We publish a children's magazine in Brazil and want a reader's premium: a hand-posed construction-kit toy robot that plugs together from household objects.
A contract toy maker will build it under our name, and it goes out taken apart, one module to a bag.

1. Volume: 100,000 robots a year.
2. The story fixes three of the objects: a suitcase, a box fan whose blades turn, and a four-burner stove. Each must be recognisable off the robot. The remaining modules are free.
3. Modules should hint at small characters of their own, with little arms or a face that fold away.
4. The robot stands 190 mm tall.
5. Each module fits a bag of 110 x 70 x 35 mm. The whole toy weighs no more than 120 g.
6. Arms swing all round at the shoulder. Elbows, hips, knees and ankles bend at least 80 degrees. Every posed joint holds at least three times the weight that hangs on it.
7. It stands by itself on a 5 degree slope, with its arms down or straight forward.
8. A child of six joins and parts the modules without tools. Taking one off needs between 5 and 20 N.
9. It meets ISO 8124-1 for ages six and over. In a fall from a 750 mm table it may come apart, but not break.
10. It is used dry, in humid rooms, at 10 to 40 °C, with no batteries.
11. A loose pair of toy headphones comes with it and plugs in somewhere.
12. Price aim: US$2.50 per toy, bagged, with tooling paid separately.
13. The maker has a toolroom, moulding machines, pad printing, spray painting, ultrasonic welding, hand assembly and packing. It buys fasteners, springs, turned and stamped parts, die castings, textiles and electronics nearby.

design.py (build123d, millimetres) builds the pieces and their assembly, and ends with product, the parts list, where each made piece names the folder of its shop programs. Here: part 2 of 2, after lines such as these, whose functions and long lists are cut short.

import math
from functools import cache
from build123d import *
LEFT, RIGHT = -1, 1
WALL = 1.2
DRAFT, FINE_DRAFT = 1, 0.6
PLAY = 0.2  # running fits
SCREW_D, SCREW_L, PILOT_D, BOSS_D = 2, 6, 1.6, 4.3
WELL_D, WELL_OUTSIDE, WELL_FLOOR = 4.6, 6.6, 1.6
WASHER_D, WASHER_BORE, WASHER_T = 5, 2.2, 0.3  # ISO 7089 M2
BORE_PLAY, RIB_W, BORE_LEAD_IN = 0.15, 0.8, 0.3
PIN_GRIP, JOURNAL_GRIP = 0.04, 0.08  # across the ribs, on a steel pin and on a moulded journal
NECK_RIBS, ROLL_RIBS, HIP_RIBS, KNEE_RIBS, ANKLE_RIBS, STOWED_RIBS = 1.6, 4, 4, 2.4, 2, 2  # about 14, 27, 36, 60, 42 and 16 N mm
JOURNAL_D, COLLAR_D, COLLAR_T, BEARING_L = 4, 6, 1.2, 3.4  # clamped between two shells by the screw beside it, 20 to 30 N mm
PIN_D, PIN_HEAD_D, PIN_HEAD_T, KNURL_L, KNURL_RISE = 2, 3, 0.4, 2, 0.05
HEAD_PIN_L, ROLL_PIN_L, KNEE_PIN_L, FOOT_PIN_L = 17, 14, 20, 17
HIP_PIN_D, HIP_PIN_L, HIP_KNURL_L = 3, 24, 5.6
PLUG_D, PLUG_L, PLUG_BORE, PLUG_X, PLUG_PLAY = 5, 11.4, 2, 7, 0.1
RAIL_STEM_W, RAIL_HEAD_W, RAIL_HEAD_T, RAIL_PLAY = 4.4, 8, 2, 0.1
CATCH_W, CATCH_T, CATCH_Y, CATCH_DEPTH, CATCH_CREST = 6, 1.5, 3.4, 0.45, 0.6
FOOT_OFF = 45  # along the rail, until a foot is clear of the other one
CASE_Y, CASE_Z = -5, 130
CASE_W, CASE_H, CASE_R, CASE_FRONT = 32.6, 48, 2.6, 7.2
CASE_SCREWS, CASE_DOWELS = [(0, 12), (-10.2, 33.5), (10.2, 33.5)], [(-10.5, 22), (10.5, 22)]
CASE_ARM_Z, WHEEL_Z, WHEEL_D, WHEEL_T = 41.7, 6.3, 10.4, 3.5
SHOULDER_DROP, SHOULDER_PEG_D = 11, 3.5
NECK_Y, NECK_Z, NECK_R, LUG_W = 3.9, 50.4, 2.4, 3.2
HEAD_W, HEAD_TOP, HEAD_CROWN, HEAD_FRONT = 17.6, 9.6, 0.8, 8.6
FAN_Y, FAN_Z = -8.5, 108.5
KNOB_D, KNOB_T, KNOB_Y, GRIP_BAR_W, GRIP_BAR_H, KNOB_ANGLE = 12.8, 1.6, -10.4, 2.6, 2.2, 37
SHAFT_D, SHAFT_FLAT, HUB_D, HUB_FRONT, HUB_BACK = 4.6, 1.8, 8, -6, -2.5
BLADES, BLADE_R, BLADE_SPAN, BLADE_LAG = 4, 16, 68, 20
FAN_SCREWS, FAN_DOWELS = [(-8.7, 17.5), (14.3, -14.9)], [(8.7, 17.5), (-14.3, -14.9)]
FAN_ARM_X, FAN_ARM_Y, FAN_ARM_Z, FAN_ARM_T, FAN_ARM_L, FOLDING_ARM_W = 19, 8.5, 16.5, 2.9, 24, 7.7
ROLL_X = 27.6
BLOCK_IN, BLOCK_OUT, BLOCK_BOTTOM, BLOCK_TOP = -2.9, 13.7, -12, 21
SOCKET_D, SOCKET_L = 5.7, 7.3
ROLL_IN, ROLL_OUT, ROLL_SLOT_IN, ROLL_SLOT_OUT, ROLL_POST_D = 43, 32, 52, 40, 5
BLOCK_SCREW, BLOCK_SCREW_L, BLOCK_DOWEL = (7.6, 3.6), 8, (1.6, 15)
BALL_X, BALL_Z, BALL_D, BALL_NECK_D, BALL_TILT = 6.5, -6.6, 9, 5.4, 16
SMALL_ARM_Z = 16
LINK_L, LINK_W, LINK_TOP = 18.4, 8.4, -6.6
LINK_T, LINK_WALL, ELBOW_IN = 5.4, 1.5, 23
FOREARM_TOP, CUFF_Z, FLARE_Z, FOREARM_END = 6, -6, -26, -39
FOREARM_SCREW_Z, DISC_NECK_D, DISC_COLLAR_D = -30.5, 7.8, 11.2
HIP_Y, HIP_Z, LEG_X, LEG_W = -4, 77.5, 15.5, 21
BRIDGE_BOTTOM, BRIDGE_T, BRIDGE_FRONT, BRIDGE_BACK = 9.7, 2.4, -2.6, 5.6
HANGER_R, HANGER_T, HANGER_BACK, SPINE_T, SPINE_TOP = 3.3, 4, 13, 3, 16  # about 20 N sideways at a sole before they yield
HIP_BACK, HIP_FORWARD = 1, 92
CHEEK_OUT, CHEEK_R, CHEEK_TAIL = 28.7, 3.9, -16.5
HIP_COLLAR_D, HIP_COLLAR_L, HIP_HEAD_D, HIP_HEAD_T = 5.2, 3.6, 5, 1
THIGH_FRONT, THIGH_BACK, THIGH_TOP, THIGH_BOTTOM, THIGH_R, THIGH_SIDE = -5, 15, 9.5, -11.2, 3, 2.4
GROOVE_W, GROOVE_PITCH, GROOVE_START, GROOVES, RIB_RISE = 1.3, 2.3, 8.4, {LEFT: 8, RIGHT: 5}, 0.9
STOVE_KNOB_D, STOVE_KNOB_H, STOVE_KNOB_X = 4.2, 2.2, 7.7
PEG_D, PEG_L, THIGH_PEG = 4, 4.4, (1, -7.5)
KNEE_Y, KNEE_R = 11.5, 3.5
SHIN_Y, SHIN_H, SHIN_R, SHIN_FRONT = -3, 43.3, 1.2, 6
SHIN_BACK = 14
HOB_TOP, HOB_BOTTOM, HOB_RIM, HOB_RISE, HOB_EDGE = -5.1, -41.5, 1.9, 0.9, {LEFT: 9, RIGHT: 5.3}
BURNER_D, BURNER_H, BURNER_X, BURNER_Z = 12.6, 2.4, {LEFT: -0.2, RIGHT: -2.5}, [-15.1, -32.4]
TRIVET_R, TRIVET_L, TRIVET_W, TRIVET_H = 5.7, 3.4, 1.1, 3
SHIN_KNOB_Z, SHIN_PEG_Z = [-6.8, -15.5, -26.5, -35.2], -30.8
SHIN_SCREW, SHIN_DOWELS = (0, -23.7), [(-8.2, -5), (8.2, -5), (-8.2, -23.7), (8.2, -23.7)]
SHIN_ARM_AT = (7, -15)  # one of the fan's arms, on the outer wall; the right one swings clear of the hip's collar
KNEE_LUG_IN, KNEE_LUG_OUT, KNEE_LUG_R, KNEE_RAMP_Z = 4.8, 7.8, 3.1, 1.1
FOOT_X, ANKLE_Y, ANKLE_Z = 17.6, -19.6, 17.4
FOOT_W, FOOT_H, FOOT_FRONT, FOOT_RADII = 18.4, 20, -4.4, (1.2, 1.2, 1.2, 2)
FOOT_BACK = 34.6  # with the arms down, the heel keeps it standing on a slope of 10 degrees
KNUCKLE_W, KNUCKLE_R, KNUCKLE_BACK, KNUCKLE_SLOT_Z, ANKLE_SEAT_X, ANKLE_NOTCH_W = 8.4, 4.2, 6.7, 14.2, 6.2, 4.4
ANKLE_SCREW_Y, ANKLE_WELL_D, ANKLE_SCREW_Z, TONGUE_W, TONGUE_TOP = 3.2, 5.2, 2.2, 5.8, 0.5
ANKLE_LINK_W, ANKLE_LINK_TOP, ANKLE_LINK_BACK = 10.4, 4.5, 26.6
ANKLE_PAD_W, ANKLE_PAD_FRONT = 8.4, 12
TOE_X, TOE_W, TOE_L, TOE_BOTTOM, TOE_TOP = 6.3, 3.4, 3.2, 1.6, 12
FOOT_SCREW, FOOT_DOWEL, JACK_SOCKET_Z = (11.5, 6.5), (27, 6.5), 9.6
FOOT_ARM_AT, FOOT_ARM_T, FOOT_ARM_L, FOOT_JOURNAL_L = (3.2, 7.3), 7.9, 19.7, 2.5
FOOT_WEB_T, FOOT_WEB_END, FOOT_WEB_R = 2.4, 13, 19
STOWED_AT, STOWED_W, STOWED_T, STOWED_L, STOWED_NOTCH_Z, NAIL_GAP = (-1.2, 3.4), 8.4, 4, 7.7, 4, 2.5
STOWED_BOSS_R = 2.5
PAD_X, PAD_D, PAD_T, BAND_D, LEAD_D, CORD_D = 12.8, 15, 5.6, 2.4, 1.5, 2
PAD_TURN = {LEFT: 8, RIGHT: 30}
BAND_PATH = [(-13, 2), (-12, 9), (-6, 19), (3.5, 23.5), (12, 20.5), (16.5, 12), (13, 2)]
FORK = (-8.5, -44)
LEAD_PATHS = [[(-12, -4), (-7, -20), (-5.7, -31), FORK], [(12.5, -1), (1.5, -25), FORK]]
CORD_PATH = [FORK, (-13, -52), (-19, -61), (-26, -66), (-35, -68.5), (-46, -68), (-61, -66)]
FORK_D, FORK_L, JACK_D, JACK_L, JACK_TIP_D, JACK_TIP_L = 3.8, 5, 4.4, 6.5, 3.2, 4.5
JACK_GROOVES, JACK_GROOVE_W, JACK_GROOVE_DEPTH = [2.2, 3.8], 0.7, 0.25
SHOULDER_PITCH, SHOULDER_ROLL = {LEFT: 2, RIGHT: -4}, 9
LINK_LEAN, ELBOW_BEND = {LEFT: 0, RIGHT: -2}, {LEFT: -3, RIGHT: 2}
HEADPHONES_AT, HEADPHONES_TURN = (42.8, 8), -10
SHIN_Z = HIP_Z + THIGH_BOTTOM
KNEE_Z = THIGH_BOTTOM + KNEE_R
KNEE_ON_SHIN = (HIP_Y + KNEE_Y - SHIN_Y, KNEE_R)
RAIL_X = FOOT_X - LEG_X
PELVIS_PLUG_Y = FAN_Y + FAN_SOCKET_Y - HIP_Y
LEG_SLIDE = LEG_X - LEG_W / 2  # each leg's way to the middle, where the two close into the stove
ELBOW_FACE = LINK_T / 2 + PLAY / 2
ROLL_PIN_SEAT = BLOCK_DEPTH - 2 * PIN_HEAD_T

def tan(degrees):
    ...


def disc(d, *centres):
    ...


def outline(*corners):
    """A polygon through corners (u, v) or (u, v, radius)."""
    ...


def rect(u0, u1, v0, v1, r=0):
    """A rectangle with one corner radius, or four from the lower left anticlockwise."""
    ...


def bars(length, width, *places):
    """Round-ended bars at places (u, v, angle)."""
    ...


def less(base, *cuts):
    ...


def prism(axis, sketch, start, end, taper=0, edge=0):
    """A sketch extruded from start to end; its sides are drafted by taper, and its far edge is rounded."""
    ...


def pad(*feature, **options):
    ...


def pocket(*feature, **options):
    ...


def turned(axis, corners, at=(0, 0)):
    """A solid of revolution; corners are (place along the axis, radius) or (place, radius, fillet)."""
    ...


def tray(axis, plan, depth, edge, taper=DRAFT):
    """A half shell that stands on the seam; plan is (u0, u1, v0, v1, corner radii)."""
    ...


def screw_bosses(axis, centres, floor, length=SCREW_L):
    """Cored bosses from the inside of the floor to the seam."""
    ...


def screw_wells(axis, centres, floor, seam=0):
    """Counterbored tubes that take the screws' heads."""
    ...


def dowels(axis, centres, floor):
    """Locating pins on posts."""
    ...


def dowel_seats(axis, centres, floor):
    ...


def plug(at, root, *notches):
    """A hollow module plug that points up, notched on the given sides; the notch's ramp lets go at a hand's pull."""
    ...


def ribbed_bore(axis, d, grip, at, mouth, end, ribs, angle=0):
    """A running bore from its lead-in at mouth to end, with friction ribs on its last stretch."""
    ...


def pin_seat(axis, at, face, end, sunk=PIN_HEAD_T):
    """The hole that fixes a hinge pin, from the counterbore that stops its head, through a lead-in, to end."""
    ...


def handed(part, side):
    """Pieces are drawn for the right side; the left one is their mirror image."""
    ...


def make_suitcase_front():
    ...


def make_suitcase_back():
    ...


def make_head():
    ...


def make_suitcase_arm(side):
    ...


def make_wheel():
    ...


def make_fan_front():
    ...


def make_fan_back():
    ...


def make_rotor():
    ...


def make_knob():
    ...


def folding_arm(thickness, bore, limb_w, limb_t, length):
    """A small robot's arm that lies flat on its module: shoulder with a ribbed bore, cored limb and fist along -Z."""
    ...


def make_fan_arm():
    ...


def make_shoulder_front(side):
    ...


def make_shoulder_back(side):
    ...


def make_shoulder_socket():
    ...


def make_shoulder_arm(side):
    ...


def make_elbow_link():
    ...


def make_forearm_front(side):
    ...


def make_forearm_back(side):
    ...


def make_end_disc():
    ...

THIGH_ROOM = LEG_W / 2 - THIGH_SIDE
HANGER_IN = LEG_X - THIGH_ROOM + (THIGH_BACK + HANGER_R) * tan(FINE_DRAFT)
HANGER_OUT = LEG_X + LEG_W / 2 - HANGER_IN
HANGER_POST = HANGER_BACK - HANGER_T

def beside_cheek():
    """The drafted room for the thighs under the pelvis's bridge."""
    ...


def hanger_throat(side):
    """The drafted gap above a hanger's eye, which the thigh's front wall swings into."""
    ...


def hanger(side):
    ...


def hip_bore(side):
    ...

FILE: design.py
def make_pelvis():
    inside, top = LEG_X + LEG_W / 2, BRIDGE_BOTTOM + BRIDGE_T
    deep = HANGER_OUT + BRIDGE_BOTTOM * tan(FINE_DRAFT)
    with BuildPart() as pelvis:
        # The cheek beside the left thigh, with a hole for the hip's collar
        shoulder = outline((-CHEEK_R, -CHEEK_R - 1, 2), (CHEEK_R + 1, -CHEEK_R - 1, 2), (BRIDGE_BACK, BRIDGE_BOTTOM - 3), (BRIDGE_BACK, BRIDGE_BOTTOM),
                           (BRIDGE_FRONT, BRIDGE_BOTTOM), (-CHEEK_R, BRIDGE_BOTTOM - 3, 2))
        pad("X", shoulder, -inside, -CHEEK_OUT)
        pad("X", rect(1 - CHEEK_R, CHEEK_R, CHEEK_TAIL, -CHEEK_R, (2, 2, 0, 0)), -inside, -CHEEK_OUT + 0.5, edge=0.5)
        add(beside_cheek(), mode=Mode.SUBTRACT)
        pocket("X", disc(HIP_COLLAR_D + PLAY), -CHEEK_OUT, -LEG_X)
        # The bridge is deep between the hangers, and a spine behind the fan stiffens it
        pad("Z", rect(-CHEEK_OUT, inside, BRIDGE_FRONT, BRIDGE_BACK), BRIDGE_BOTTOM, top, 2, 1.2)
        pad("Z", rect(-deep, deep, BRIDGE_BACK - 2, HANGER_BACK - 1), BRIDGE_BOTTOM, top, 2)
        pad("Z", rect(-deep, deep, HANGER_BACK - SPINE_T, HANGER_BACK), BRIDGE_BOTTOM, SPINE_TOP, 2, 0.8)
        for side in (LEFT, RIGHT):
            add(hanger(side))
            add([hanger_throat(side), hip_bore(side)], mode=Mode.SUBTRACT)
            plug((side * PLUG_X, PELVIS_PLUG_Y), top, side)
    return pelvis.part


def make_hip_collar():
    with BuildPart() as collar:
        add(turned("Z", [(0, HIP_PIN_D / 2), (0, HIP_COLLAR_D / 2), (HIP_COLLAR_L, HIP_COLLAR_D / 2 - HIP_COLLAR_L * tan(FINE_DRAFT), 0.3),
                         (HIP_COLLAR_L, HIP_PIN_D / 2 + BORE_LEAD_IN), (HIP_COLLAR_L - BORE_LEAD_IN, HIP_PIN_D / 2)]))
    return collar.part


THIGH_TOP_FRONT = THIGH_TOP - (THIGH_BACK - THIGH_FRONT) * tan(FINE_DRAFT)
THIGH_RIB_TOP = THIGH_TOP_FRONT - THIGH_R


def thigh_room(side):
    """A thigh is open at the back and below, and on top where the hanger passes"""
    low, high, roof = THIGH_BOTTOM - 3, THIGH_TOP + 3, THIGH_TOP - WALL
    inner, outer, lid = -side * THIGH_ROOM, side * THIGH_ROOM, side * (THIGH_ROOM - LEG_SLIDE + PLAY)
    narrower = side * (THIGH_BACK - THIGH_FRONT) * tan(FINE_DRAFT)
    with BuildPart() as room:
        pad("Y", rect(inner, outer, low, roof), THIGH_BACK, THIGH_FRONT + WALL, FINE_DRAFT)
        # The wall keeps its thickness round the top front edge
        fillet(room.faces().sort_by(Axis.Y)[0].edges().sort_by(Axis.Z)[-1], THIGH_R - WALL)
        pad("Y", rect(inner, lid, low, high), THIGH_BACK, THIGH_FRONT + WALL, FINE_DRAFT)
    return [room.part,
            prism("Y", rect(inner, outer, 0, high), THIGH_BACK, HANGER_POST - 0.5, FINE_DRAFT),
            prism("Y", rect(inner + narrower, lid - narrower, THIGH_RIB_TOP, high - 1), THIGH_FRONT + WALL, THIGH_FRONT - RIB_RISE)]


def thigh_holes(side, way):
    """The holes in one wall of a thigh: the pins go in from the outer side, and the left thigh takes the right one's peg."""
    face, inside, r = way * LEG_W / 2, way * (THIGH_ROOM - 1), HIP_PIN_D / 2
    if way == side:
        return [turned("X", [(face, 0), (face, r + BORE_LEAD_IN), (face - way * BORE_LEAD_IN, r), (inside, r), (inside, 0)]),
                pin_seat("X", (KNEE_Y, KNEE_Z), face, inside)]
    holes = [prism("X", disc(HIP_PIN_D), face, inside), prism("X", disc(PIN_D, (KNEE_Y, KNEE_Z)), face, inside)]
    if side == LEFT:
        r = (PEG_D + PLUG_PLAY) / 2
        holes.append(turned("X", [(face, 0), (face, r + BORE_LEAD_IN), (face - way * BORE_LEAD_IN, r), (inside, r), (inside, 0)], THIGH_PEG))
    return holes


def make_thigh(side):
    half, ribs = LEG_W / 2, THIGH_FRONT - RIB_RISE
    grooves = [side * (k * GROOVE_PITCH - GROOVE_START) for k in range(GROOVES[side])]
    with BuildPart() as thigh:
        profile = outline((THIGH_FRONT, THIGH_BOTTOM), (THIGH_BACK, THIGH_BOTTOM, KNEE_R - 0.1), (THIGH_BACK, THIGH_TOP), (THIGH_FRONT, THIGH_TOP_FRONT, THIGH_R))
        for way in (LEFT, RIGHT):
            pad("X", profile, 0, way * half, edge=0.4)
        pad("Y", rect(-side * (half - 0.4), grooves[-1] + side * 2.1, THIGH_BOTTOM + 0.4, THIGH_RIB_TOP), THIGH_FRONT, ribs, edge=0.3)
        for x in grooves:
            pocket("Y", rect(x - GROOVE_W / 2, x + GROOVE_W / 2, THIGH_BOTTOM + 1.5, THIGH_RIB_TOP - 1, 0.3), ribs, THIGH_FRONT)
        for cut in [*thigh_room(side), *thigh_holes(side, LEFT), *thigh_holes(side, RIGHT)]:
            add(cut, mode=Mode.SUBTRACT)
        if side == RIGHT:
            pad("Y", disc(STOVE_KNOB_D, (STOVE_KNOB_X, 0)), THIGH_FRONT, THIGH_FRONT - STOVE_KNOB_H, 3, 0.6)
            pad("X", disc(PEG_D, THIGH_PEG), -half, -half - PEG_L, FINE_DRAFT, 0.6)
    return thigh.part


SHIN_PLAN = (-LEG_W / 2, LEG_W / 2, -SHIN_H, 0, SHIN_R)


def shin_peg_hole():
    """The left shin's shells pinch the right one's peg between two ribs, which keeps the stove shut."""
    return ribbed_bore("X", PEG_D, JOURNAL_GRIP, (0, SHIN_PEG_Z), LEG_W / 2, LEG_W / 2 - 2 * WALL, 2 * WALL - 0.5)


def make_shin_front(side):
    face, floor, half = -SHIN_FRONT, WALL - SHIN_FRONT, LEG_W / 2
    burners = [(BURNER_X[side], z) for z in BURNER_Z]
    trivets = [(x + TRIVET_R * math.cos(math.radians(a)), z + TRIVET_R * math.sin(math.radians(a)), a) for x, z in burners for a in range(45, 360, 90)]
    with BuildPart() as front:
        tray("Y", SHIN_PLAN, face, 0.6)
        # Half of the hob's rim, open toward the other leg
        hob = rect(-side * half, side * (HOB_EDGE[side] - HOB_RIM), HOB_BOTTOM + HOB_RIM - 0.4, HOB_TOP - HOB_RIM)
        pad("Y", less(rect(-side * (half - 0.8), side * HOB_EDGE[side], HOB_BOTTOM, HOB_TOP, 0.5), hob), face, face - HOB_RISE, edge=0.3)
        pad("Y", disc(BURNER_D, *burners), face, face - BURNER_H, 10, 0.6)
        pad("Y", bars(TRIVET_L, TRIVET_W, *trivets), face, face - TRIVET_H, edge=0.3)
        pocket("Y", disc(BURNER_D - 2 * WALL - 0.6, *burners), floor, floor - BURNER_H, 10)
        if side == RIGHT:
            pad("Y", disc(STOVE_KNOB_D, *[(STOVE_KNOB_X - 0.1, z) for z in SHIN_KNOB_Z]), face, face - STOVE_KNOB_H, 3, 0.6)
            pad("X", disc(PEG_D, (0, SHIN_PEG_Z)), WALL - half, -half - PEG_L, edge=0.6)
        else:
            add(shin_peg_hole(), mode=Mode.SUBTRACT)
        screw_bosses("Y", [SHIN_SCREW], floor)
        dowel_seats("Y", SHIN_DOWELS, floor)
    return front.part


def knee_ramp():
    """The straight flank of the knee lugs, from the seam to where it meets their round end."""
    y, z = KNEE_ON_SHIN
    angle = math.atan2(z - KNEE_RAMP_Z, y) + math.asin(KNEE_LUG_R / math.hypot(y, z - KNEE_RAMP_Z))
    return (0, KNEE_RAMP_Z), (y - KNEE_LUG_R * math.sin(angle), z + KNEE_LUG_R * math.cos(angle))


def knee_bore(way):
    return ribbed_bore("X", PIN_D, PIN_GRIP, KNEE_ON_SHIN, way * KNEE_LUG_OUT, way * KNEE_LUG_IN, KNEE_RIBS)


def on_shin_bottom():
    """The frame of a foot's rail: on the seam, along the drafted bottom wall."""
    return Pos(0, 0, -SHIN_H) * Rot(DRAFT, 0, 0)


RAIL_HEAD_Z = WALL + RAIL_PLAY
RAIL_TOP = RAIL_HEAD_Z + RAIL_HEAD_T
CATCH_Z = RAIL_TOP + RAIL_PLAY


def catch_nose(grow=0):
    """The tongue's nose from the side, or with grow the notch that it drops into."""
    crest, low = CATCH_CREST / 2 + grow, RAIL_TOP - CATCH_DEPTH
    rise = CATCH_DEPTH + 0.4
    return outline((CATCH_Y + crest, low - grow), (CATCH_Y + crest + rise + grow, low + rise), (CATCH_Y - crest - rise - grow, low + rise), (CATCH_Y - crest, low - grow))


def rail_way(side):
    """The drafted way for the rail, through the shin's back wall and bottom."""
    x, wider = side * RAIL_X, RAIL_PLAY + SHIN_BACK * tan(FINE_DRAFT)
    stem, head = RAIL_STEM_W / 2 + wider, RAIL_HEAD_W / 2 + wider
    return [on_shin_bottom() * prism("Y", rect(x - stem, x + stem, -1, RAIL_HEAD_Z + 1), SHIN_BACK + 0.2, -0.2, FINE_DRAFT),
            on_shin_bottom() * prism("Y", rect(x - head, x + head, WALL - 0.05, CATCH_Z + 0.1), SHIN_BACK + 0.2, SHIN_BACK - WALL - 0.3)]


def rail_socket(side):
    """Two ribs that stiffen the slot's lips and guide the rail's head, and the tongue above it."""
    x, floor, tip = side * RAIL_X, SHIN_BACK - WALL + 0.2, CATCH_Y - 1.6
    with BuildPart() as socket:
        for way in (LEFT, RIGHT):
            guide = x + way * (RAIL_HEAD_W / 2 + RAIL_PLAY + 0.15)
            pad("Y", rect(guide, guide + way * 1.5, WALL - 0.4, CATCH_Z + WALL), floor, 0.1, FINE_DRAFT)
        pad("Y", rect(x - CATCH_W / 2, x + CATCH_W / 2, CATCH_Z + 0.1, CATCH_Z + 0.1 + CATCH_T), floor, tip, FINE_DRAFT)
        pad("X", catch_nose(), x + 0.2 - CATCH_W / 2, x - 0.2 + CATCH_W / 2)
    return on_shin_bottom() * socket.part


def make_shin_back(side):
    floor, half, (y, z) = SHIN_BACK - WALL, LEG_W / 2, KNEE_ON_SHIN
    foot, crest = knee_ramp()
    with BuildSketch() as flank:
        with BuildLine():
            Polyline(crest, foot, (0, -0.7), (y + KNEE_LUG_R, -0.7), (y + KNEE_LUG_R, z))
            RadiusArc((y + KNEE_LUG_R, z), crest, -KNEE_LUG_R)
        make_face()
    with BuildPart() as lugs:
        for way in (LEFT, RIGHT):
            pad("Y", rect(way * KNEE_LUG_IN, way * KNEE_LUG_OUT, -2, 3 * KNEE_R), 0, SHIN_BACK, FINE_DRAFT)
        add(prism("X", flank.sketch, -half, half), mode=Mode.INTERSECT)
        add([knee_bore(way) for way in (LEFT, RIGHT)], mode=Mode.SUBTRACT)
    with BuildPart() as back:
        tray("Y", SHIN_PLAN, SHIN_BACK, 0.8)
        add(lugs.part)
        if side == LEFT:
            add(shin_peg_hole(), mode=Mode.SUBTRACT)
        else:
            pocket("X", disc(PEG_D + PLAY, (0, SHIN_PEG_Z)), -half, 2 * WALL - half)
        add(rail_way(side), mode=Mode.SUBTRACT)
        add(rail_socket(side))
        screw_wells("Y", [SHIN_SCREW], floor)
        dowels("Y", SHIN_DOWELS, floor)
        # The small arm's journal on the outer wall, with a boss behind it for the screw
        (arm_y, arm_z), boss, end = SHIN_ARM_AT, BOSS_D / 2 + 0.4, half + PLAY / 2 + FAN_ARM_T
        pad("Y", rect(side * (half - WALL - 2), side * (half - WALL + 0.2), arm_z - boss, arm_z + boss), floor + 0.1, arm_y - boss, FINE_DRAFT)
        pad("X", disc(COLLAR_D, SHIN_ARM_AT), side * (half - 0.5), side * half)
        pad("X", disc(JOURNAL_D, SHIN_ARM_AT), side * (half - 0.5), side * end, edge=0.3)
        pocket("X", disc(PILOT_D, SHIN_ARM_AT), side * end, side * (half - WALL - 2.5))
    return back.part


# ---------------------------------------------------------------- Feet

FOOT_PLAN = (FOOT_FRONT, FOOT_BACK, 0, FOOT_H, FOOT_RADII)


def foot_pin_hole(way, at):
    """A pin goes in through the outer half, which fixes it, and ends blind in the inner one."""
    if way == RIGHT:
        add(pin_seat("X", at, FOOT_W / 2, 0), mode=Mode.SUBTRACT)
    else:
        pocket("X", disc(PIN_D, at), 0, FOOT_W / 2 - PIN_HEAD_T - FOOT_PIN_L - 0.1)


def foot_shell(way, side):
    """Half a foot on the +X or -X side of its seam, with the slot and seat of the ankle."""
    floor, shelf = way * (FOOT_W / 2 - WALL), ANKLE_Z - KNUCKLE_R
    tray("X", FOOT_PLAN, way * FOOT_W / 2, 0.9, FINE_DRAFT)
    pad("X", rect(KNUCKLE_BACK + 1.3, FOOT_BACK - 0.8, shelf - WALL, shelf), floor + way * 0.2, 0, FINE_DRAFT)
    pad("X", rect(FOOT_FRONT + 0.8, 2.5, ANKLE_Z - 2.6, FOOT_H - 0.7, 1), floor + way * 0.2, way * ANKLE_SEAT_X)
    foot_pin_hole(way, (0, ANKLE_Z))
    above, under = FOOT_H + 1, FOOT_H - 2 * WALL
    pocket("X", rect(FOOT_FRONT - 1, KNUCKLE_BACK, KNUCKLE_SLOT_Z, above), 0, way * (KNUCKLE_W / 2 + PLAY), FINE_DRAFT)
    pocket("X", rect(KNUCKLE_BACK - 0.7, ANKLE_LINK_BACK + 0.8, under, above), 0, way * (ANKLE_LINK_W / 2 + PLAY), FINE_DRAFT)
    pocket("X", rect(-ANKLE_NOTCH_W / 2, ANKLE_NOTCH_W / 2, under, above), 0, way * ANKLE_SEAT_X)
    if side == RIGHT:
        # The hatch and pivot of the stowed head
        hatch = STOWED_W / 2 + PLAY
        pocket("X", rect(FOOT_FRONT - 1, STOWED_AT[0] + STOWED_L + NAIL_GAP, -1, STOWED_NOTCH_Z), 0, way * hatch, FINE_DRAFT)
        # The pivot's boss fills the corner between toe and sole
        boss = rect(FOOT_FRONT + 0.8, STOWED_AT[0] + STOWED_BOSS_R, 0.8, STOWED_AT[1] + STOWED_BOSS_R, (0, 0, STOWED_BOSS_R, 0))
        pad("X", boss, floor + way * 0.2, way * hatch, FINE_DRAFT)
        foot_pin_hole(way, STOWED_AT)
        # The headphones' jack plugs into the heel
        pocket("Y", disc(JACK_TIP_D - PLAY, (0, JACK_SOCKET_Z)), FOOT_BACK, FOOT_BACK - WALL - 0.5)
    return floor


def make_foot_outer(side):
    with BuildPart() as half:
        floor = foot_shell(RIGHT, side)
        pad("Y", rect(TOE_X - TOE_W / 2, TOE_X + TOE_W / 2, TOE_BOTTOM, TOE_TOP, 1.4), FOOT_FRONT + 0.4, FOOT_FRONT - TOE_L, 2, 1)
        screw_bosses("X", [FOOT_SCREW], floor)
        dowel_seats("X", [FOOT_DOWEL], floor)
        if side == RIGHT:
            y, z = STOWED_AT[0] + STOWED_L, STOWED_AT[1] + STOWED_T / 2
            pad("X", rect(y - 3, y - 0.5, z, z + WALL), floor + 0.2, 0, FINE_DRAFT)  # the stowed head's stop
    return handed(half.part, side)


def make_foot_inner(side):
    face = -FOOT_W / 2
    with BuildPart() as half:
        floor = foot_shell(LEFT, side)
        pad("X", disc(JOURNAL_D, FOOT_ARM_AT), face, face - FOOT_JOURNAL_L - PLAY / 2, edge=0.3)
        pad("X", disc(BOSS_D, FOOT_ARM_AT), floor, floor + 2.5)
        pocket("X", disc(PILOT_D, FOOT_ARM_AT), face - FOOT_JOURNAL_L - PLAY, floor + 2.5)
        screw_wells("X", [FOOT_SCREW], floor)
        dowels("X", [FOOT_DOWEL], floor)
    return handed(half.part, side)


def ankle_bore(way):
    return ribbed_bore("X", PIN_D, PIN_GRIP, (0, 0), way * (ANKLE_SEAT_X - PLAY), 0, TONGUE_W / 2 + 0.1 + ANKLE_RIBS)


def make_ankle_knuckle():
    half, r = KNUCKLE_W / 2, KNUCKLE_R
    stop = FOOT_H - WALL - ANKLE_Z - 0.05
    with BuildPart() as knuckle:
        for way in (LEFT, RIGHT):
            pad("X", rect(-r, KNUCKLE_BACK, -r, r, (r - 0.1, 0, 0, r - 0.1)), 0, way * half, edge=0.9)
        add(prism("Z", rect(-half, half, -2 * r, KNUCKLE_BACK), 0, r, DRAFT) + prism("Z", rect(-half, half, -2 * r, KNUCKLE_BACK), 0, -r, DRAFT), mode=Mode.INTERSECT)
        for way in (LEFT, RIGHT):
            pad("X", disc(ANKLE_NOTCH_W - 2 * PLAY), way * (half - 1), way * (ANKLE_SEAT_X - PLAY))
            # A fin that meets the foot's top wall after a quarter turn
            pad("Z", rect(way * (half - 1), way * (ANKLE_SEAT_X - PLAY), -stop, stop), 0, 0.3 - r, FINE_DRAFT)
        pocket("Z", rect(-TONGUE_W / 2 - 0.1, TONGUE_W / 2 + 0.1, -1.3, KNUCKLE_BACK + 2, 1), -r, TONGUE_TOP, FINE_DRAFT)
        pocket("Z", disc(ANKLE_WELL_D, (0, ANKLE_SCREW_Y)), r, ANKLE_SCREW_Z, 3)
        pocket("Z", disc(SCREW_D + 0.3, (0, ANKLE_SCREW_Y)), r, -r)
        for way in (LEFT, RIGHT):
            add(ankle_bore(way), mode=Mode.SUBTRACT)
    return knuckle.part


def on_ankle_link():
    """The frame of the rail, seen from the ankle."""
    return Pos(0, SHIN_Y - ANKLE_Y, SHIN_Z - ANKLE_Z) * on_shin_bottom()


RAIL_L = ANKLE_LINK_BACK - (SHIN_Y - ANKLE_Y) - 1


def rail():
    """The T-rail on its pad, with a lead-in at its nose and the notch for the tongue."""
    stem, head = RAIL_STEM_W / 2, RAIL_HEAD_W / 2
    plan = rect(-ANKLE_PAD_W / 2, ANKLE_PAD_W / 2, ANKLE_PAD_FRONT - (SHIN_Y - ANKLE_Y), RAIL_L, (1, 1, 0, 0))
    with BuildPart() as body:
        pad("Z", plan, -1.5, 0)
        pad("Z", rect(-stem, stem, 0, RAIL_L, (0.8, 0.8, 0, 0)), 0, RAIL_HEAD_Z)
        pad("Z", rect(-head, head, 0, RAIL_L, (1.2, 1.2, 0, 0)), RAIL_HEAD_Z, RAIL_TOP)
        add(prism("Z", plan, -1.5, RAIL_TOP + 1, 2 * DRAFT), mode=Mode.INTERSECT)
        pocket("X", outline((0, 0), (0.1, RAIL_TOP - 0.7), (1.4, RAIL_TOP), (0, RAIL_TOP)), -head, head)
        pocket("X", catch_nose(0.02), -head, head)
    return on_ankle_link() * body.part


def make_ankle_link():
    half, bottom, start = ANKLE_LINK_W / 2, -KNUCKLE_R, KNUCKLE_BACK + PLAY
    seam, seat = SHIN_Y - ANKLE_Y, SHIN_Z - SHIN_H - ANKLE_Z
    with BuildPart() as link:
        pad("Z", rect(-half, half, start, ANKLE_LINK_BACK, 1.2), bottom, ANKLE_LINK_TOP, DRAFT, 0.7)
        pad("Z", rect(-TONGUE_W / 2, TONGUE_W / 2, ANKLE_SCREW_Y - SCREW_D, start + 1, (1, 1, 0, 0)), bottom, TONGUE_TOP, FINE_DRAFT)
        pocket("Z", rect(WALL - half, half - WALL, start + WALL, ANKLE_LINK_BACK - WALL, 0.8), bottom, ANKLE_LINK_TOP - WALL, DRAFT, 0.4)
        pocket("Z", rect(WALL - TONGUE_W / 2, TONGUE_W / 2 - WALL, ANKLE_SCREW_Y + BOSS_D / 2, start + 2 * WALL), bottom, TONGUE_TOP - WALL, DRAFT)
        pocket("Z", disc(PILOT_D, (0, ANKLE_SCREW_Y)), TONGUE_TOP, bottom, FINE_DRAFT)
        add(rail())
        core = RAIL_STEM_W / 2 - WALL
        pocket("Z", rect(-core, core, seam + WALL, seam + RAIL_L - WALL, 0.5), ANKLE_LINK_TOP - WALL, seat + RAIL_HEAD_Z + 0.3, DRAFT)
    return link.part


def make_foot_arm():
    # A hollow-curved web runs from the shoulder down into the limb
    top, toe = (FOOT_ARM_T - 0.3, 0.5 - FOLDING_ARM_W / 2), (4.6, -FOOT_WEB_END)
    with BuildSketch() as web:
        with BuildLine():
            Polyline(toe, (4, toe[1]), (4, top[1]), top)
            RadiusArc(top, toe, -FOOT_WEB_R)
        make_face()
    with BuildPart() as arm:
        folding_arm(FOOT_ARM_T, FOOT_JOURNAL_L, 5, 5.1, FOOT_ARM_L)
        pad("Y", web.sketch, -FOOT_WEB_T / 2, FOOT_WEB_T / 2)
        pocket("X", disc(WASHER_D + 0.3), FOOT_ARM_T, FOOT_JOURNAL_L, FINE_DRAFT)
    return arm.part


def stowed_bore():
    return ribbed_bore("X", PIN_D, PIN_GRIP, (0, 0), STOWED_W / 2, -STOWED_W / 2, STOWED_RIBS)


def make_stowed_head():
    half, r = STOWED_W / 2, STOWED_T / 2
    with BuildPart() as head:
        pad("X", rect(-r, STOWED_L, -r, r, (r - 0.1, 0.6, 0.6, r - 0.1)), -half, half)
        add(stowed_bore(), mode=Mode.SUBTRACT)
        # Its face
        pocket("Z", rect(WALL - half, half - WALL, r, STOWED_L - WALL, 0.6), -r, 0)
        pad("Z", disc(1.2, (-1.2, 4.6), (1.2, 4.6)), 0, -1.2, edge=0.3)
    return head.part


# ---------------------------------------------------------------- Headphones

def strand(points, d):
    """A round strand along a smooth curve in the parting plane."""
    with BuildPart() as feature:
        with BuildLine() as path:
            Spline(*points)
        with BuildSketch(Plane(path.line @ 0, x_dir=(0, 0, 1), z_dir=path.line % 0)):
            Circle(d / 2)
        sweep()
    return feature.part


def heading(start, end):
    return Pos(*end) * Rot(0, 0, math.degrees(math.atan2(end[1] - start[1], end[0] - start[0])))


def make_headphones():
    r, t, fork, jack, tip = PAD_D / 2, PAD_T / 2, FORK_D / 2, JACK_D / 2, JACK_TIP_D / 2
    with BuildPart() as phones:
        for side, turn in PAD_TURN.items():
            add(Pos(side * PAD_X, 0) * Rot(0, 0, turn) * turned("X", [(-t, 0), (0.9 - t, r, 1.7), (t - 0.9, r, 1.7), (t, 0)]))
        add(strand(BAND_PATH, BAND_D))
        for path, gap in zip(LEAD_PATHS, (-0.85, 0.85)):
            add(strand([*path[:-1], (FORK[0] + gap + 0.5, FORK[1] + 1 - gap / 2)], LEAD_D))
        add(strand(CORD_PATH, CORD_D))
        add(heading(CORD_PATH[1], FORK) * turned("X", [(-FORK_L / 2, 0), (-FORK_L / 2, fork, 0.5), (FORK_L / 2, fork + 0.3, 0.3), (FORK_L / 2, 0)]))
        grooves = [(x + k * JACK_GROOVE_W / 2, jack - (0 if k else JACK_GROOVE_DEPTH)) for x in JACK_GROOVES for k in (-1, 0, 1)]
        add(heading(*CORD_PATH[-2:]) * turned("X", [(-1, 0), (-1, tip, 0.3), (0.5, tip), (0.5, jack, 0.4), *grooves, (JACK_L - 1, jack, 0.4), (JACK_L - 1, tip - 0.2),
                                                   (JACK_L + 1, tip - 0.2), (JACK_L + 1.3, tip), (JACK_L + JACK_TIP_L - 1, tip, 1.1), (JACK_L + JACK_TIP_L - 1, 0)]))
    return phones.part


# ---------------------------------------------------------------- Bought parts

def make_screw(d, length):
    """A pan-head thread-forming screw with a cross recess."""
    r, h = 0.95 * d, 0.83 * d
    with BuildPart() as screw:
        add(turned("Z", [(-length, 0), (-length, 0.1 * d), (0.8 * d - length, d / 2), (0, d / 2), (0, r), (0.48 * d, r), (h, 0.65 * d), (h, 0)]))
        for angle in (0, 90):
            pocket("Z", bars(1.1 * d, 0.25 * d, (0, 0, angle)), h, h / 2)
    return screw.part


def make_pin(length, d=PIN_D, knurl=KNURL_L, head_d=PIN_HEAD_D, head_t=PIN_HEAD_T):
    """A solid hinge pin with a chamfered tip; the straight knurl under its head is drawn plain, over its crests."""
    r, crest = d / 2, d / 2 + KNURL_RISE
    with BuildPart() as pin:
        add(turned("Z", [(-length, 0), (-length, r - 0.3), (0.5 - length, r), (-knurl, r), (0.2 - knurl, crest), (0, crest), (0, head_d / 2),
                         (head_t, head_d / 2, 0.7 * head_t), (head_t, 0)]))
    return pin.part


def make_washer(d, bore, thickness):
    with BuildPart() as washer:
        pad("Z", less(disc(d), disc(bore)), 0, thickness)
    return washer.part


# ---------------------------------------------------------------- Places in the pose

SIDES = {LEFT: "left", RIGHT: "right"}
ALONG_Y, ALONG_X = Rot(-90, 0, 0), {LEFT: Rot(0, -90, 0), RIGHT: Rot(0, 90, 0)}  # turn a fastener's +Z that way
FACING = {LEFT: Rot(0, 0, 180), RIGHT: Rot(0, 0, 0)}

CASE = Pos(0, CASE_Y, CASE_Z)
NECK = CASE * Pos(0, NECK_Y, NECK_Z)
FAN = Pos(0, FAN_Y, FAN_Z)
PELVIS = Pos(0, HIP_Y, HIP_Z)
CASE_ARM = {s: CASE * Pos(s * CASE_W / 2, 0, CASE_ARM_Z) for s in SIDES}
WHEEL = {s: CASE * Pos(s * CASE_W / 2, 0, WHEEL_Z) * FACING[s] for s in SIDES}
FAN_ARM = {s: FAN * Pos(s * FAN_ARM_X, FAN_ARM_Y, FAN_ARM_Z) * FACING[s] for s in SIDES}
SOCKET = {s: CASE * Pos(s * ROLL_X, 0, CASE_ARM_Z - SHOULDER_DROP) * Rot(SHOULDER_PITCH[s], 0, 0) for s in SIDES}
BLOCK = {s: SOCKET[s] * Rot(0, SHOULDER_ROLL, 0) for s in SIDES}
SMALL_ARM = {s: BLOCK[s] * Pos(s * BLOCK_OUT, 0, SMALL_ARM_Z) for s in SIDES}
LINK = {s: BLOCK[s] * Pos(s * BALL_X, 0, BALL_Z) * Rot(0, LINK_LEAN[s] - SHOULDER_ROLL, 0) for s in SIDES}
FOREARM = {s: LINK[s] * Pos(0, 0, -LINK_L) * Rot(0, ELBOW_BEND[s], 0) for s in SIDES}
THIGH = {s: PELVIS * Pos(s * LEG_X, 0, 0) for s in SIDES}
KNEE = {s: THIGH[s] * Pos(0, KNEE_Y, KNEE_Z) for s in SIDES}
SHIN = {s: Pos(s * LEG_X, SHIN_Y, SHIN_Z) for s in SIDES}
SHIN_ARM = {s: SHIN[s] * Pos(s * (LEG_W + PLAY) / 2, *SHIN_ARM_AT) * FACING[s] for s in SIDES}
FOOT = {s: Pos(s * FOOT_X, ANKLE_Y, 0) for s in SIDES}
ANKLE = {s: FOOT[s] * Pos(0, 0, ANKLE_Z) for s in SIDES}
FOOT_ARM = {s: FOOT[s] * Pos(-s * (FOOT_W + PLAY) / 2, *FOOT_ARM_AT) * Rot(90, 0, 0) * FACING[-s] for s in SIDES}
STOWED = FOOT[RIGHT] * Pos(0, *STOWED_AT)
HEADPHONES_TILT = math.degrees(math.asin((PAD_D - JACK_D) / 2 / -CORD_PATH[-1][1]))
HEADPHONES = Pos(*HEADPHONES_AT, PAD_D / 2) * Rot(0, 0, HEADPHONES_TURN) * Rot(HEADPHONES_TILT, 0, 0)


def seated(shell, centre, seam=0):
    """A screw in a well of a back shell."""
    return shell * Pos(centre[0], seam + WELL_FLOOR, centre[1]) * ALONG_Y


def across(place, x=0):
    """A fastener that lies along X, with its origin at x."""
    return place * Pos(x, 0, 0) * ALONG_X[RIGHT]


def from_outside(place, side, x):
    """A pin along X whose head bears x from the place, on the given side."""
    return place * Pos(side * x, 0, 0) * ALONG_X[side]


def at(place):
    return [round(v, 3) for v in place.position]


def way(place, *direction):
    return [round(v, 5) for v in (place * Pos(*direction)).position - place.position]


def put(name, direction, travel, place=Location()):
    return {"put": name if isinstance(name, list) else [name], "from": way(place, *direction), "travel": travel}


if __name__ == "__main__":
    wheel, fan_arm, socket, link, end_disc = make_wheel(), make_fan_arm(), make_shoulder_socket(), make_elbow_link(), make_end_disc()
    knuckle, ankle_link, foot_arm = make_ankle_knuckle(), make_ankle_link(), make_foot_arm()
    screw, washer = make_screw(SCREW_D, SCREW_L), make_washer(WASHER_D, WASHER_BORE, WASHER_T)
    shoulder_screw, hip_collar = make_screw(SCREW_D, BLOCK_SCREW_L), make_hip_collar()
    roll_pin, knee_pin, foot_pin = make_pin(ROLL_PIN_L), make_pin(KNEE_PIN_L), make_pin(FOOT_PIN_L)
    hip_pin = make_pin(HIP_PIN_L, HIP_PIN_D, HIP_KNURL_L, HIP_HEAD_D, HIP_HEAD_T)

    assembly = Compound(children=[
        CASE * make_suitcase_front(),  # Suitcase front-1
        CASE * make_suitcase_back(),  # Suitcase back-1
        *[seated(CASE, centre) * screw for centre in CASE_SCREWS],  # Suitcase screw
        NECK * make_head(),  # Head-1
        from_outside(NECK, RIGHT, HEAD_W / 2 - PIN_HEAD_T) * make_pin(HEAD_PIN_L),  # Head pin-1
        CASE_ARM[LEFT] * make_suitcase_arm(LEFT),  # Suitcase arm left-1
        CASE_ARM[RIGHT] * make_suitcase_arm(RIGHT),  # Suitcase arm right-1
        *[WHEEL[s] * wheel for s in SIDES],  # Wheel
        FAN * make_fan_front(),  # Fan front-1
        FAN * make_fan_back(),  # Fan back-1
        *[seated(FAN, centre) * screw for centre in FAN_SCREWS],  # Fan screw
        FAN * Rot(0, -KNOB_ANGLE, 0) * make_knob(),  # Knob-1
        FAN * Rot(0, -KNOB_ANGLE - BLADE_LAG, 0) * make_rotor(),  # Rotor-1
        FAN * Pos(0, HUB_BACK, 0) * ALONG_Y * screw,  # Rotor screw-1
        *[place[s] * fan_arm for place in (FAN_ARM, SHIN_ARM) for s in SIDES],  # Fan arm
        *[across(place[s], FAN_ARM_T) * washer for place in (FAN_ARM, SHIN_ARM) for s in SIDES],  # Fan arm washer

        *[across(place[s], FAN_ARM_T + WASHER_T) * screw for place in (FAN_ARM, SHIN_ARM) for s in SIDES],  # Fan arm screw
        *[SOCKET[s] * FACING[s] * socket for s in SIDES],  # Shoulder socket
        *[BLOCK[s] * Pos(0, ROLL_PIN_SEAT, 0) * ALONG_Y * roll_pin for s in SIDES],  # Roll pin
        BLOCK[LEFT] * make_shoulder_front(LEFT),  # Shoulder front left-1
        BLOCK[RIGHT] * make_shoulder_front(RIGHT),  # Shoulder front right-1
        BLOCK[LEFT] * make_shoulder_back(LEFT),  # Shoulder back left-1
        BLOCK[RIGHT] * make_shoulder_back(RIGHT),  # Shoulder back right-1
        *[seated(BLOCK[s], (s * BLOCK_SCREW[0], BLOCK_SCREW[1])) * shoulder_screw for s in SIDES],  # Shoulder screw
        SMALL_ARM[LEFT] * make_shoulder_arm(LEFT),  # Shoulder arm left-1
        SMALL_ARM[RIGHT] * make_shoulder_arm(RIGHT),  # Shoulder arm right-1
        *[LINK[s] * link for s in SIDES],  # Elbow link
        FOREARM[LEFT] * make_forearm_front(LEFT),  # Forearm front left-1
        FOREARM[RIGHT] * make_forearm_front(RIGHT),  # Forearm front right-1
        FOREARM[LEFT] * make_forearm_back(LEFT),  # Forearm back left-1
        FOREARM[RIGHT] * make_forearm_back(RIGHT),  # Forearm back right-1
        *[seated(FOREARM[s], (0, 0), ELBOW_FACE) * screw for s in SIDES],  # Elbow screw
        *[seated(FOREARM[s], (0, FOREARM_SCREW_Z)) * screw for s in SIDES],  # Forearm screw
        *[FOREARM[s] * Pos(0, 0, FOREARM_END) * end_disc for s in SIDES],  # End disc
        PELVIS * make_pelvis(),  # Pelvis-1
        THIGH[LEFT] * make_thigh(LEFT),  # Thigh left-1
        THIGH[RIGHT] * make_thigh(RIGHT),  # Thigh right-1
        *[from_outside(THIGH[s], s, LEG_W / 2) * hip_collar for s in SIDES],  # Hip collar
        *[from_outside(THIGH[s], s, LEG_W / 2 + HIP_COLLAR_L) * hip_pin for s in SIDES],  # Hip pin
        *[from_outside(KNEE[s], s, LEG_W / 2 - PIN_HEAD_T) * knee_pin for s in SIDES],  # Knee pin
        SHIN[LEFT] * make_shin_front(LEFT),  # Shin front left-1
        SHIN[RIGHT] * make_shin_front(RIGHT),  # Shin front right-1
        SHIN[LEFT] * make_shin_back(LEFT),  # Shin back left-1
        SHIN[RIGHT] * make_shin_back(RIGHT),  # Shin back right-1
        *[seated(SHIN[s], SHIN_SCREW) * screw for s in SIDES],  # Shin screw
        *[ANKLE[s] * ankle_link for s in SIDES],  # Ankle link
        *[ANKLE[s] * knuckle for s in SIDES],  # Ankle knuckle
        *[ANKLE[s] * Pos(0, ANKLE_SCREW_Y, ANKLE_SCREW_Z) * screw for s in SIDES],  # Ankle screw
        *[from_outside(ANKLE[s], s, FOOT_W / 2 - PIN_HEAD_T) * foot_pin for s in SIDES],  # Ankle pin
        FOOT[LEFT] * make_foot_outer(LEFT),  # Foot outer left-1
        FOOT[RIGHT] * make_foot_outer(RIGHT),  # Foot outer right-1
        FOOT[LEFT] * make_foot_inner(LEFT),  # Foot inner left-1
        FOOT[RIGHT] * make_foot_inner(RIGHT),  # Foot inner right-1
        *[FOOT[s] * Pos(-s * WELL_FLOOR, *FOOT_SCREW) * ALONG_X[-s] * screw for s in SIDES],  # Foot screw
        *[FOOT_ARM[s] * foot_arm for s in SIDES],  # Foot arm
        *[across(FOOT_ARM[s], FOOT_JOURNAL_L) * washer for s in SIDES],  # Foot arm washer
        *[across(FOOT_ARM[s], FOOT_JOURNAL_L + WASHER_T) * screw for s in SIDES],  # Foot arm screw
        STOWED * make_stowed_head(),  # Stowed head-1
        from_outside(STOWED, RIGHT, FOOT_W / 2 - PIN_HEAD_T) * foot_pin,  # Stowed head pin-1
        HEADPHONES * make_headphones(),  # Headphones-1
    ])

    GREEN, PURPLE, YELLOW, RED, BLUE, GREY, ORANGE = "#0a9a3e", "#8440b0", "#f0be08", "#d81c22", "#0f7cc8", "#bcc2be", "#c8641e"
    single = {"Suitcase front": GREEN, "Suitcase back": GREEN, "Head": GREY, "Wheel": BLUE, "Fan front": PURPLE, "Fan back": ORANGE, "Knob": YELLOW,
              "Rotor": RED, "Fan arm": ORANGE, "Shoulder socket": RED, "Elbow link": PURPLE, "End disc": PURPLE, "Pelvis": GREY, "Hip collar": GREY,
              "Ankle link": PURPLE, "Ankle knuckle": PURPLE, "Foot arm": PURPLE, "Stowed head": RED, "Headphones": RED}
    paired = {"Suitcase arm": BLUE, "Shoulder front": YELLOW, "Shoulder back": YELLOW, "Shoulder arm": PURPLE, "Forearm front": RED, "Forearm back": RED,
              "Thigh": BLUE, "Shin front": GREEN, "Shin back": GREEN, "Foot outer": YELLOW, "Foot inner": YELLOW}
    colours = single | {f"{name} {hand}": colour for name, colour in paired.items() for hand in SIDES.values()}
    materials = {"Headphones": "TPE", "Shoulder socket": "PA6"} | {name: "acetal (POM)" for name in ("Knob", "Elbow link", "Pelvis")}
    materials |= {f"Suitcase arm {hand}": "TPU" for hand in SIDES.values()}
    pieces = {name: {"folder": name.lower().replace(" ", "_"), "material": materials.get(name, "ABS"), "finish": f"{colour} plastic"}
              for name, colour in colours.items()}
    pieces |= {f"{name} screw": {"bought": f"TAPPING {SCREW_D}x{SCREW_L}"}
               for name in ("Suitcase", "Fan", "Rotor", "Fan arm", "Elbow", "Forearm", "Shin", "Ankle", "Foot", "Foot arm")}
    pieces |= {f"{name} washer": {"bought": "ISO7089 M2"} for name in ("Fan arm", "Foot arm")}
    pieces["Shoulder screw"] = {"bought": f"TAPPING {SCREW_D}x{BLOCK_SCREW_L}"}
    pins = {"Head": (PIN_D, HEAD_PIN_L), "Roll": (PIN_D, ROLL_PIN_L), "Hip": (HIP_PIN_D, HIP_PIN_L), "Knee": (PIN_D, KNEE_PIN_L),
            "Ankle": (PIN_D, FOOT_PIN_L), "Stowed head": (PIN_D, FOOT_PIN_L)}
    pieces |= {f"{name} pin": {"bought": f"hinge pin {d} x {length}, knurled under its flat head", "material": "cold-heading steel C10C", "finish": "zinc steel"}
               for name, (d, length) in pins.items()}

    X, Y, Z = (1, 0, 0), (0, 1, 0), (0, 0, 1)

    def hinge(name, on, moves, place, axis, span=None, holds=None, **more):
        joint = {"name": name, "type": "hinge", "on": on, "moves": moves, "at": at(place), "axis": way(place, *axis)}
        return joint | ({"range": span} if span else {}) | ({"holds_by": holds} if holds else {}) | more

    bodies = {"torso": ["Suitcase front-1", "Suitcase back-1", "Fan front-1", "Fan back-1", "Pelvis-1"],
              "head": ["Head-1", "Head pin-1"], "rotor": ["Knob-1", "Rotor-1", "Rotor screw-1"],
              "stowed head": ["Stowed head-1"], "headphones": ["Headphones-1"]}
    # The snaps are the module plugs, which pull apart again by hand. Each pin's knurl fixes it in its fork.
    joins = [["Suitcase back-1", "Fan back-1", "snap"], ["Fan back-1", "Pelvis-1", "snap"],
             ["Head pin-1", "Head-1", "press"], ["Stowed head pin-1", "Foot outer right-1", "press"]]
    joints = [hinge("head stow", "torso", "head", NECK, (-1, 0, 0), [0, 180], ["Head pin-1", "Suitcase back-1"]),
              hinge("fan", "torso", "rotor", FAN * Pos(0, KNOB_Y + 2, 0), Y),  # turned by a finger on the knob
              {"name": "headphones away", "type": "slide", "on": "torso", "moves": "headphones", "at": at(HEADPHONES), "axis": X, "range": [0, 90], "loose": True}]
    fan_arms, arms, shins, hips, feet, limbs, followers = [], [], [], [], [], [], []

    for n, (s, hand) in enumerate(SIDES.items(), 1):
        case_arm, small_arm, thigh = f"Suitcase arm {hand}-1", f"Shoulder arm {hand}-1", f"Thigh {hand}-1"
        block_front, block_back = f"Shoulder front {hand}-1", f"Shoulder back {hand}-1"
        forearm_front, forearm_back = f"Forearm front {hand}-1", f"Forearm back {hand}-1"
        shin_front, shin_back, foot_outer, foot_inner = f"Shin front {hand}-1", f"Shin back {hand}-1", f"Foot outer {hand}-1", f"Foot inner {hand}-1"
        outward, inward = (s, 0, 0), (-s, 0, 0)
        bodies |= {f"{hand} suitcase arm": [case_arm], f"{hand} wheel": [f"Wheel-{n}"], f"{hand} fan arm": [f"Fan arm-{n}"],
                   f"{hand} socket": [f"Shoulder socket-{n}"],
                   f"{hand} shoulder block": [block_front, block_back, f"Shoulder screw-{n}", f"Roll pin-{n}"],
                   f"{hand} small arm": [small_arm], f"{hand} link": [f"Elbow link-{n}"],
                   f"{hand} forearm": [forearm_front, forearm_back, f"Elbow screw-{n}", f"Forearm screw-{n}"], f"{hand} end disc": [f"End disc-{n}"],
                   f"{hand} thigh": [thigh, f"Hip collar-{n}", f"Hip pin-{n}", f"Knee pin-{n}"],
                   f"{hand} shin": [shin_front, shin_back, f"Shin screw-{n}", f"Fan arm washer-{n + 2}", f"Fan arm screw-{n + 2}"],
                   f"{hand} stove arm": [f"Fan arm-{n + 2}"],
                   f"{hand} ankle link": [f"Ankle link-{n}", f"Ankle knuckle-{n}", f"Ankle screw-{n}"],
                   f"{hand} foot": [foot_outer, foot_inner, f"Foot screw-{n}", f"Ankle pin-{n}", f"Foot arm washer-{n}", f"Foot arm screw-{n}"],
                   f"{hand} foot arm": [f"Foot arm-{n}"]}
        joins += [[f"Roll pin-{n}", block_back, "press"], [f"Hip pin-{n}", thigh, "press"], [f"Hip pin-{n}", f"Hip collar-{n}", "press"],
                  [f"Knee pin-{n}", thigh, "press"], [f"Ankle pin-{n}", foot_outer, "press"]]

        # The tongue in each shin rides over the foot's rail
        x, z = s * RAIL_X, CATCH_Z - SHIN_H
        rail_place = SHIN[s] * on_shin_bottom() * Pos(x, 0, 0)
        limbs.append({"name": f"{hand} foot catch", "of": shin_back,
                      "box": [[x - CATCH_W / 2 - 0.3, 0, z - 1], [x + CATCH_W / 2 + 0.3, SHIN_BACK - WALL - 0.4, z + 2.5]],
                      "at": at(SHIN[s] * Pos(x, SHIN_BACK - WALL, z + 1)), "axis": [-1, 0, 0], "range": [0, 3.2]})
        followers.append({"joint": f"{hand} foot catch", "between": [f"{hand} foot catch", f"Ankle link-{n}"], "toward": -1})

        # With the arm hanging, the body shortens the ranges of roll, swivel and elbow.
        raised, posed = {f"{hand} shoulder": 90}, SHOULDER_ROLL - LINK_LEAN[s]
        lean = math.floor(math.sqrt(BALL_TILT**2 - posed**2))
        joints += [
            hinge(f"{hand} suitcase arm", "torso", f"{hand} suitcase arm", CASE_ARM[s], (-1, 0, 0), None, ["Suitcase front-1", case_arm]),
            hinge(f"{hand} wheel", "torso", f"{hand} wheel", WHEEL[s], X),
            hinge(f"{hand} fan arm", "torso", f"{hand} fan arm", FAN_ARM[s], outward, [-10, 162], [f"Fan arm-{n}", "Fan back-1"]),
            # The arm also pulls off its peg by hand
            hinge(f"{hand} shoulder", f"{hand} suitcase arm", f"{hand} socket", SOCKET[s] * Pos(-s * SOCKET_L / 2, 0, 0), (-1, 0, 0), None,
                  [case_arm, f"Shoulder socket-{n}"]),
            hinge(f"{hand} shoulder roll", f"{hand} socket", f"{hand} shoulder block", SOCKET[s], (0, s, 0),
                  [-ROLL_OUT - s * SHOULDER_ROLL, ROLL_IN - s * SHOULDER_ROLL], [f"Roll pin-{n}", f"Shoulder socket-{n}"], after=raised),
            hinge(f"{hand} small arm", f"{hand} shoulder block", f"{hand} small arm", SMALL_ARM[s], (-1, 0, 0), None, [block_front, small_arm]),
            # The ball leans all round within a cone; tilt and lean are two chords of it
            {"name": f"{hand} swivel", "type": "ball", "on": f"{hand} shoulder block", "moves": f"{hand} link", "at": at(LINK[s]), "axis": way(LINK[s], *Z),
             "range": {"tilt": [posed - BALL_TILT, posed + BALL_TILT], "lean": [-lean, lean]}, "holds_by": [block_front, f"Elbow link-{n}"], "after": raised},
            hinge(f"{hand} elbow", f"{hand} link", f"{hand} forearm", FOREARM[s], (0, -s, 0),
                  [-ELBOW_IN + s * ELBOW_BEND[s], 90 + s * ELBOW_BEND[s]], [f"Elbow link-{n}", forearm_front], after=raised),
            hinge(f"{hand} end disc", f"{hand} forearm", f"{hand} end disc", FOREARM[s] * Pos(0, 0, FOREARM_END + WALL / 2), Z),
            # With a foot off, the straight legs slide together into the stove; each slide takes about 24 N.
            {"name": f"{hand} hip", "type": "turn-slide", "on": "torso", "moves": f"{hand} thigh", "at": at(PELVIS * Pos(s * (HANGER_IN + HANGER_OUT) / 2, 0, 0)),
             "axis": (-1, 0, 0), "range": {"turn": [-HIP_BACK, HIP_FORWARD], "slide": sorted([0, s * LEG_SLIDE])},
             "holds_by": [f"Hip pin-{n}", "Pelvis-1"], "after": {f"{hand} foot rail": FOOT_OFF}, "lifted": True},
            hinge(f"{hand} knee", f"{hand} thigh", f"{hand} shin", KNEE[s], X, [0, 92], [f"Knee pin-{n}", shin_back], lifted=True),
            # The pelvis's cheek stops the left one both ways; the right one turns all round
            hinge(f"{hand} stove arm", f"{hand} shin", f"{hand} stove arm", SHIN_ARM[s], outward, [-123, 179] if s == LEFT else None,
                  [f"Fan arm-{n + 2}", shin_back]),
            {"name": f"{hand} foot rail", "type": "slide", "on": f"{hand} shin", "moves": f"{hand} ankle link", "at": at(rail_place * Pos(0, RAIL_L / 2, WALL)),
             "axis": way(rail_place, *Y), "range": [0, FOOT_OFF], "comes_out": True, "holds_by": [shin_back, f"Ankle link-{n}"], "lifted": True},
            hinge(f"{hand} ankle", f"{hand} ankle link", f"{hand} foot", ANKLE[s], (-1, 0, 0), [0, 90], [f"Ankle pin-{n}", f"Ankle knuckle-{n}"], lifted=True),
            hinge(f"{hand} foot arm", f"{hand} foot", f"{hand} foot arm", FOOT_ARM[s], outward, [-40, 278], [f"Foot arm-{n}", foot_inner], lifted=True),
        ]

        fan_arms += [put(f"Fan arm{part}-{n}", outward, 15) for part in ("", " washer", " screw")]
        arms.append({"group": f"{hand} arm", "steps": [
            {"put": [block_front]},
            put(f"Shoulder socket-{n}", Y, 20, BLOCK[s]),
            put(small_arm, Y, 20, BLOCK[s]),
            put(f"Elbow link-{n}", Y, 20, BLOCK[s]),
            put(block_back, Y, 20, BLOCK[s]),
            put([f"Shoulder screw-{n}", f"Roll pin-{n}"], Y, 20, BLOCK[s]),
            put(forearm_front, (0, -1, 0), 20, FOREARM[s]),
            put(f"End disc-{n}", Y, 25, FOREARM[s]),
            put(forearm_back, Y, 20, FOREARM[s]),
            put([f"Elbow screw-{n}", f"Forearm screw-{n}"], Y, 20, FOREARM[s])]})
        shins.append({"group": f"{hand} shin", "steps": [
            {"put": [shin_front]}, put(shin_back, Y, 20), put(f"Shin screw-{n}", Y, 25),
            *[put(f"Fan arm{part}-{n + 2}", outward, 15) for part in ("", " washer", " screw")]]})
        hips += [{"group": f"{hand} hip pin", "steps": [{"put": [f"Hip collar-{n}"]}, put(f"Hip pin-{n}", outward, 30)]},
                 put(thigh, (0, -1, 0), 30), put(f"@{hand} hip pin", outward, 30)]
        stowed = ["Stowed head"] if s == RIGHT else []
        feet.append({"group": f"{hand} foot", "steps": [
            {"group": f"{hand} ankle", "steps": [
                {"put": [f"Ankle knuckle-{n}"]}, put(f"Ankle link-{n}", (0, 0, -1), 25), put(f"Ankle screw-{n}", Z, 15)]},
            {"put": [foot_outer]},
            put(f"@{hand} ankle", inward, 20),
            *[put(f"{name}-1", inward, 20) for name in stowed],
            put(foot_inner, inward, 20),
            put(f"Foot screw-{n}", inward, 20),
            put([f"Ankle pin-{n}", *[f"{name} pin-1" for name in stowed]], outward, 25),
            *[put(f"Foot arm{part}-{n}", inward, 20) for part in ("", " washer", " screw")]]})
    bodies["right foot"].append("Stowed head pin-1")
    joints.append(hinge("stowed head", "right foot", "stowed head", STOWED, (-1, 0, 0), [0, 110], ["Stowed head pin-1", "Stowed head-1"], lifted=True))

    order = [
        {"group": "suitcase", "steps": [
            {"put": ["Suitcase front-1"]},
            put(["Suitcase arm left-1", "Suitcase arm right-1"], Y, 20),
            put(["Wheel-1", "Wheel-2"], Y, 20),
            put("Suitcase back-1", Y, 25),
            put([f"Suitcase screw-{k + 1}" for k in range(len(CASE_SCREWS))], Y, 25),
            put("Head-1", (0, -1, 0), 25),
            put("Head pin-1", X, 30)]},
        {"group": "fan", "steps": [
            {"put": ["Fan front-1"]},
            put("Knob-1", (0, -1, 0), 20),
            put("Rotor-1", Y, 20),
            put("Rotor screw-1", Y, 20),
            put("Fan back-1", Y, 20),
            put(["Fan screw-1", "Fan screw-2"], Y, 25),
            *fan_arms]},
        *arms,
        {"group": "stove", "steps": [
            *shins, {"put": ["Pelvis-1"]}, *hips,
            put("@left shin", (0, 0, -1), 30), put("Knee pin-1", (-1, 0, 0), 30),
            put("@right shin", (0, 0, -1), 30), put("Knee pin-2", X, 30)]},
        *feet,
        # The child plugs the seven modules together.
        {"put": ["@stove"]},
        put("@left foot", Y, FOOT_OFF, on_shin_bottom()), put("@right foot", Y, FOOT_OFF, on_shin_bottom()),
        put("@fan", Z, 20), put("@suitcase", Z, 20),
        put("@left arm", (-1, 0, 0), 25), put("@right arm", X, 25),
        put("Headphones-1", X, 120)]

    product = {
        "name": "Mega Letronix combiner robot",
        "yearly": 100000,
        "pieces": pieces,
        "bodies": bodies,
        "joins": joins,
        "joints": joints,
        "limbs": limbs,
        "followers": followers,
        "drives": [],  # every axis is posed by hand
        "order": order,
        "show": [
            {"move": {"headphones away": 90, "left shoulder": 90, "right shoulder": 90, "fan": 360}, "seconds": 1},
            {"move": {"left swivel.turn": 90, "right swivel.turn": -90, "left shoulder roll": 12, "right shoulder roll": -12, "fan": 540}, "seconds": 0.6},
            {"move": {"left elbow": 85, "right elbow": 85, "left hip.turn": 70, "left knee": 50, "left ankle": 30, "fan": 900}, "seconds": 1},
            {"move": {"left shoulder": 170, "left elbow": 0, "left hip.turn": 0, "left knee": 0, "left ankle": 0, "fan": 1260}, "seconds": 1},
            {"move": {"left shoulder": 90, "right shoulder": 170, "right elbow": 0, "right hip.turn": 70, "right knee": 50, "right ankle": 30, "head stow": 170,
                      "fan": 1620}, "seconds": 1},
            {"move": {"right shoulder": 90, "left swivel.turn": 0, "right swivel.turn": 0, "left shoulder roll": 0, "right shoulder roll": 0,
                      "right hip.turn": 0, "right knee": 0, "right ankle": 0, "head stow": 0, "fan": 1980}, "seconds": 1},
            {"move": {"left shoulder": 0, "right shoulder": 0, "left foot rail": FOOT_OFF, "fan": 2160}, "seconds": 0.7},
            {"move": {"left hip.slide": -LEG_SLIDE, "right hip.slide": LEG_SLIDE}, "seconds": 0.5},
            {"move": {"left hip.slide": 0, "right hip.slide": 0}, "seconds": 0.5},
            {"move": {"left foot rail": 0}, "seconds": 0.5}],
        "beside": ["Headphones-1"],
        "spec": {"size": [None, None, 190], "grams": 105},
    }
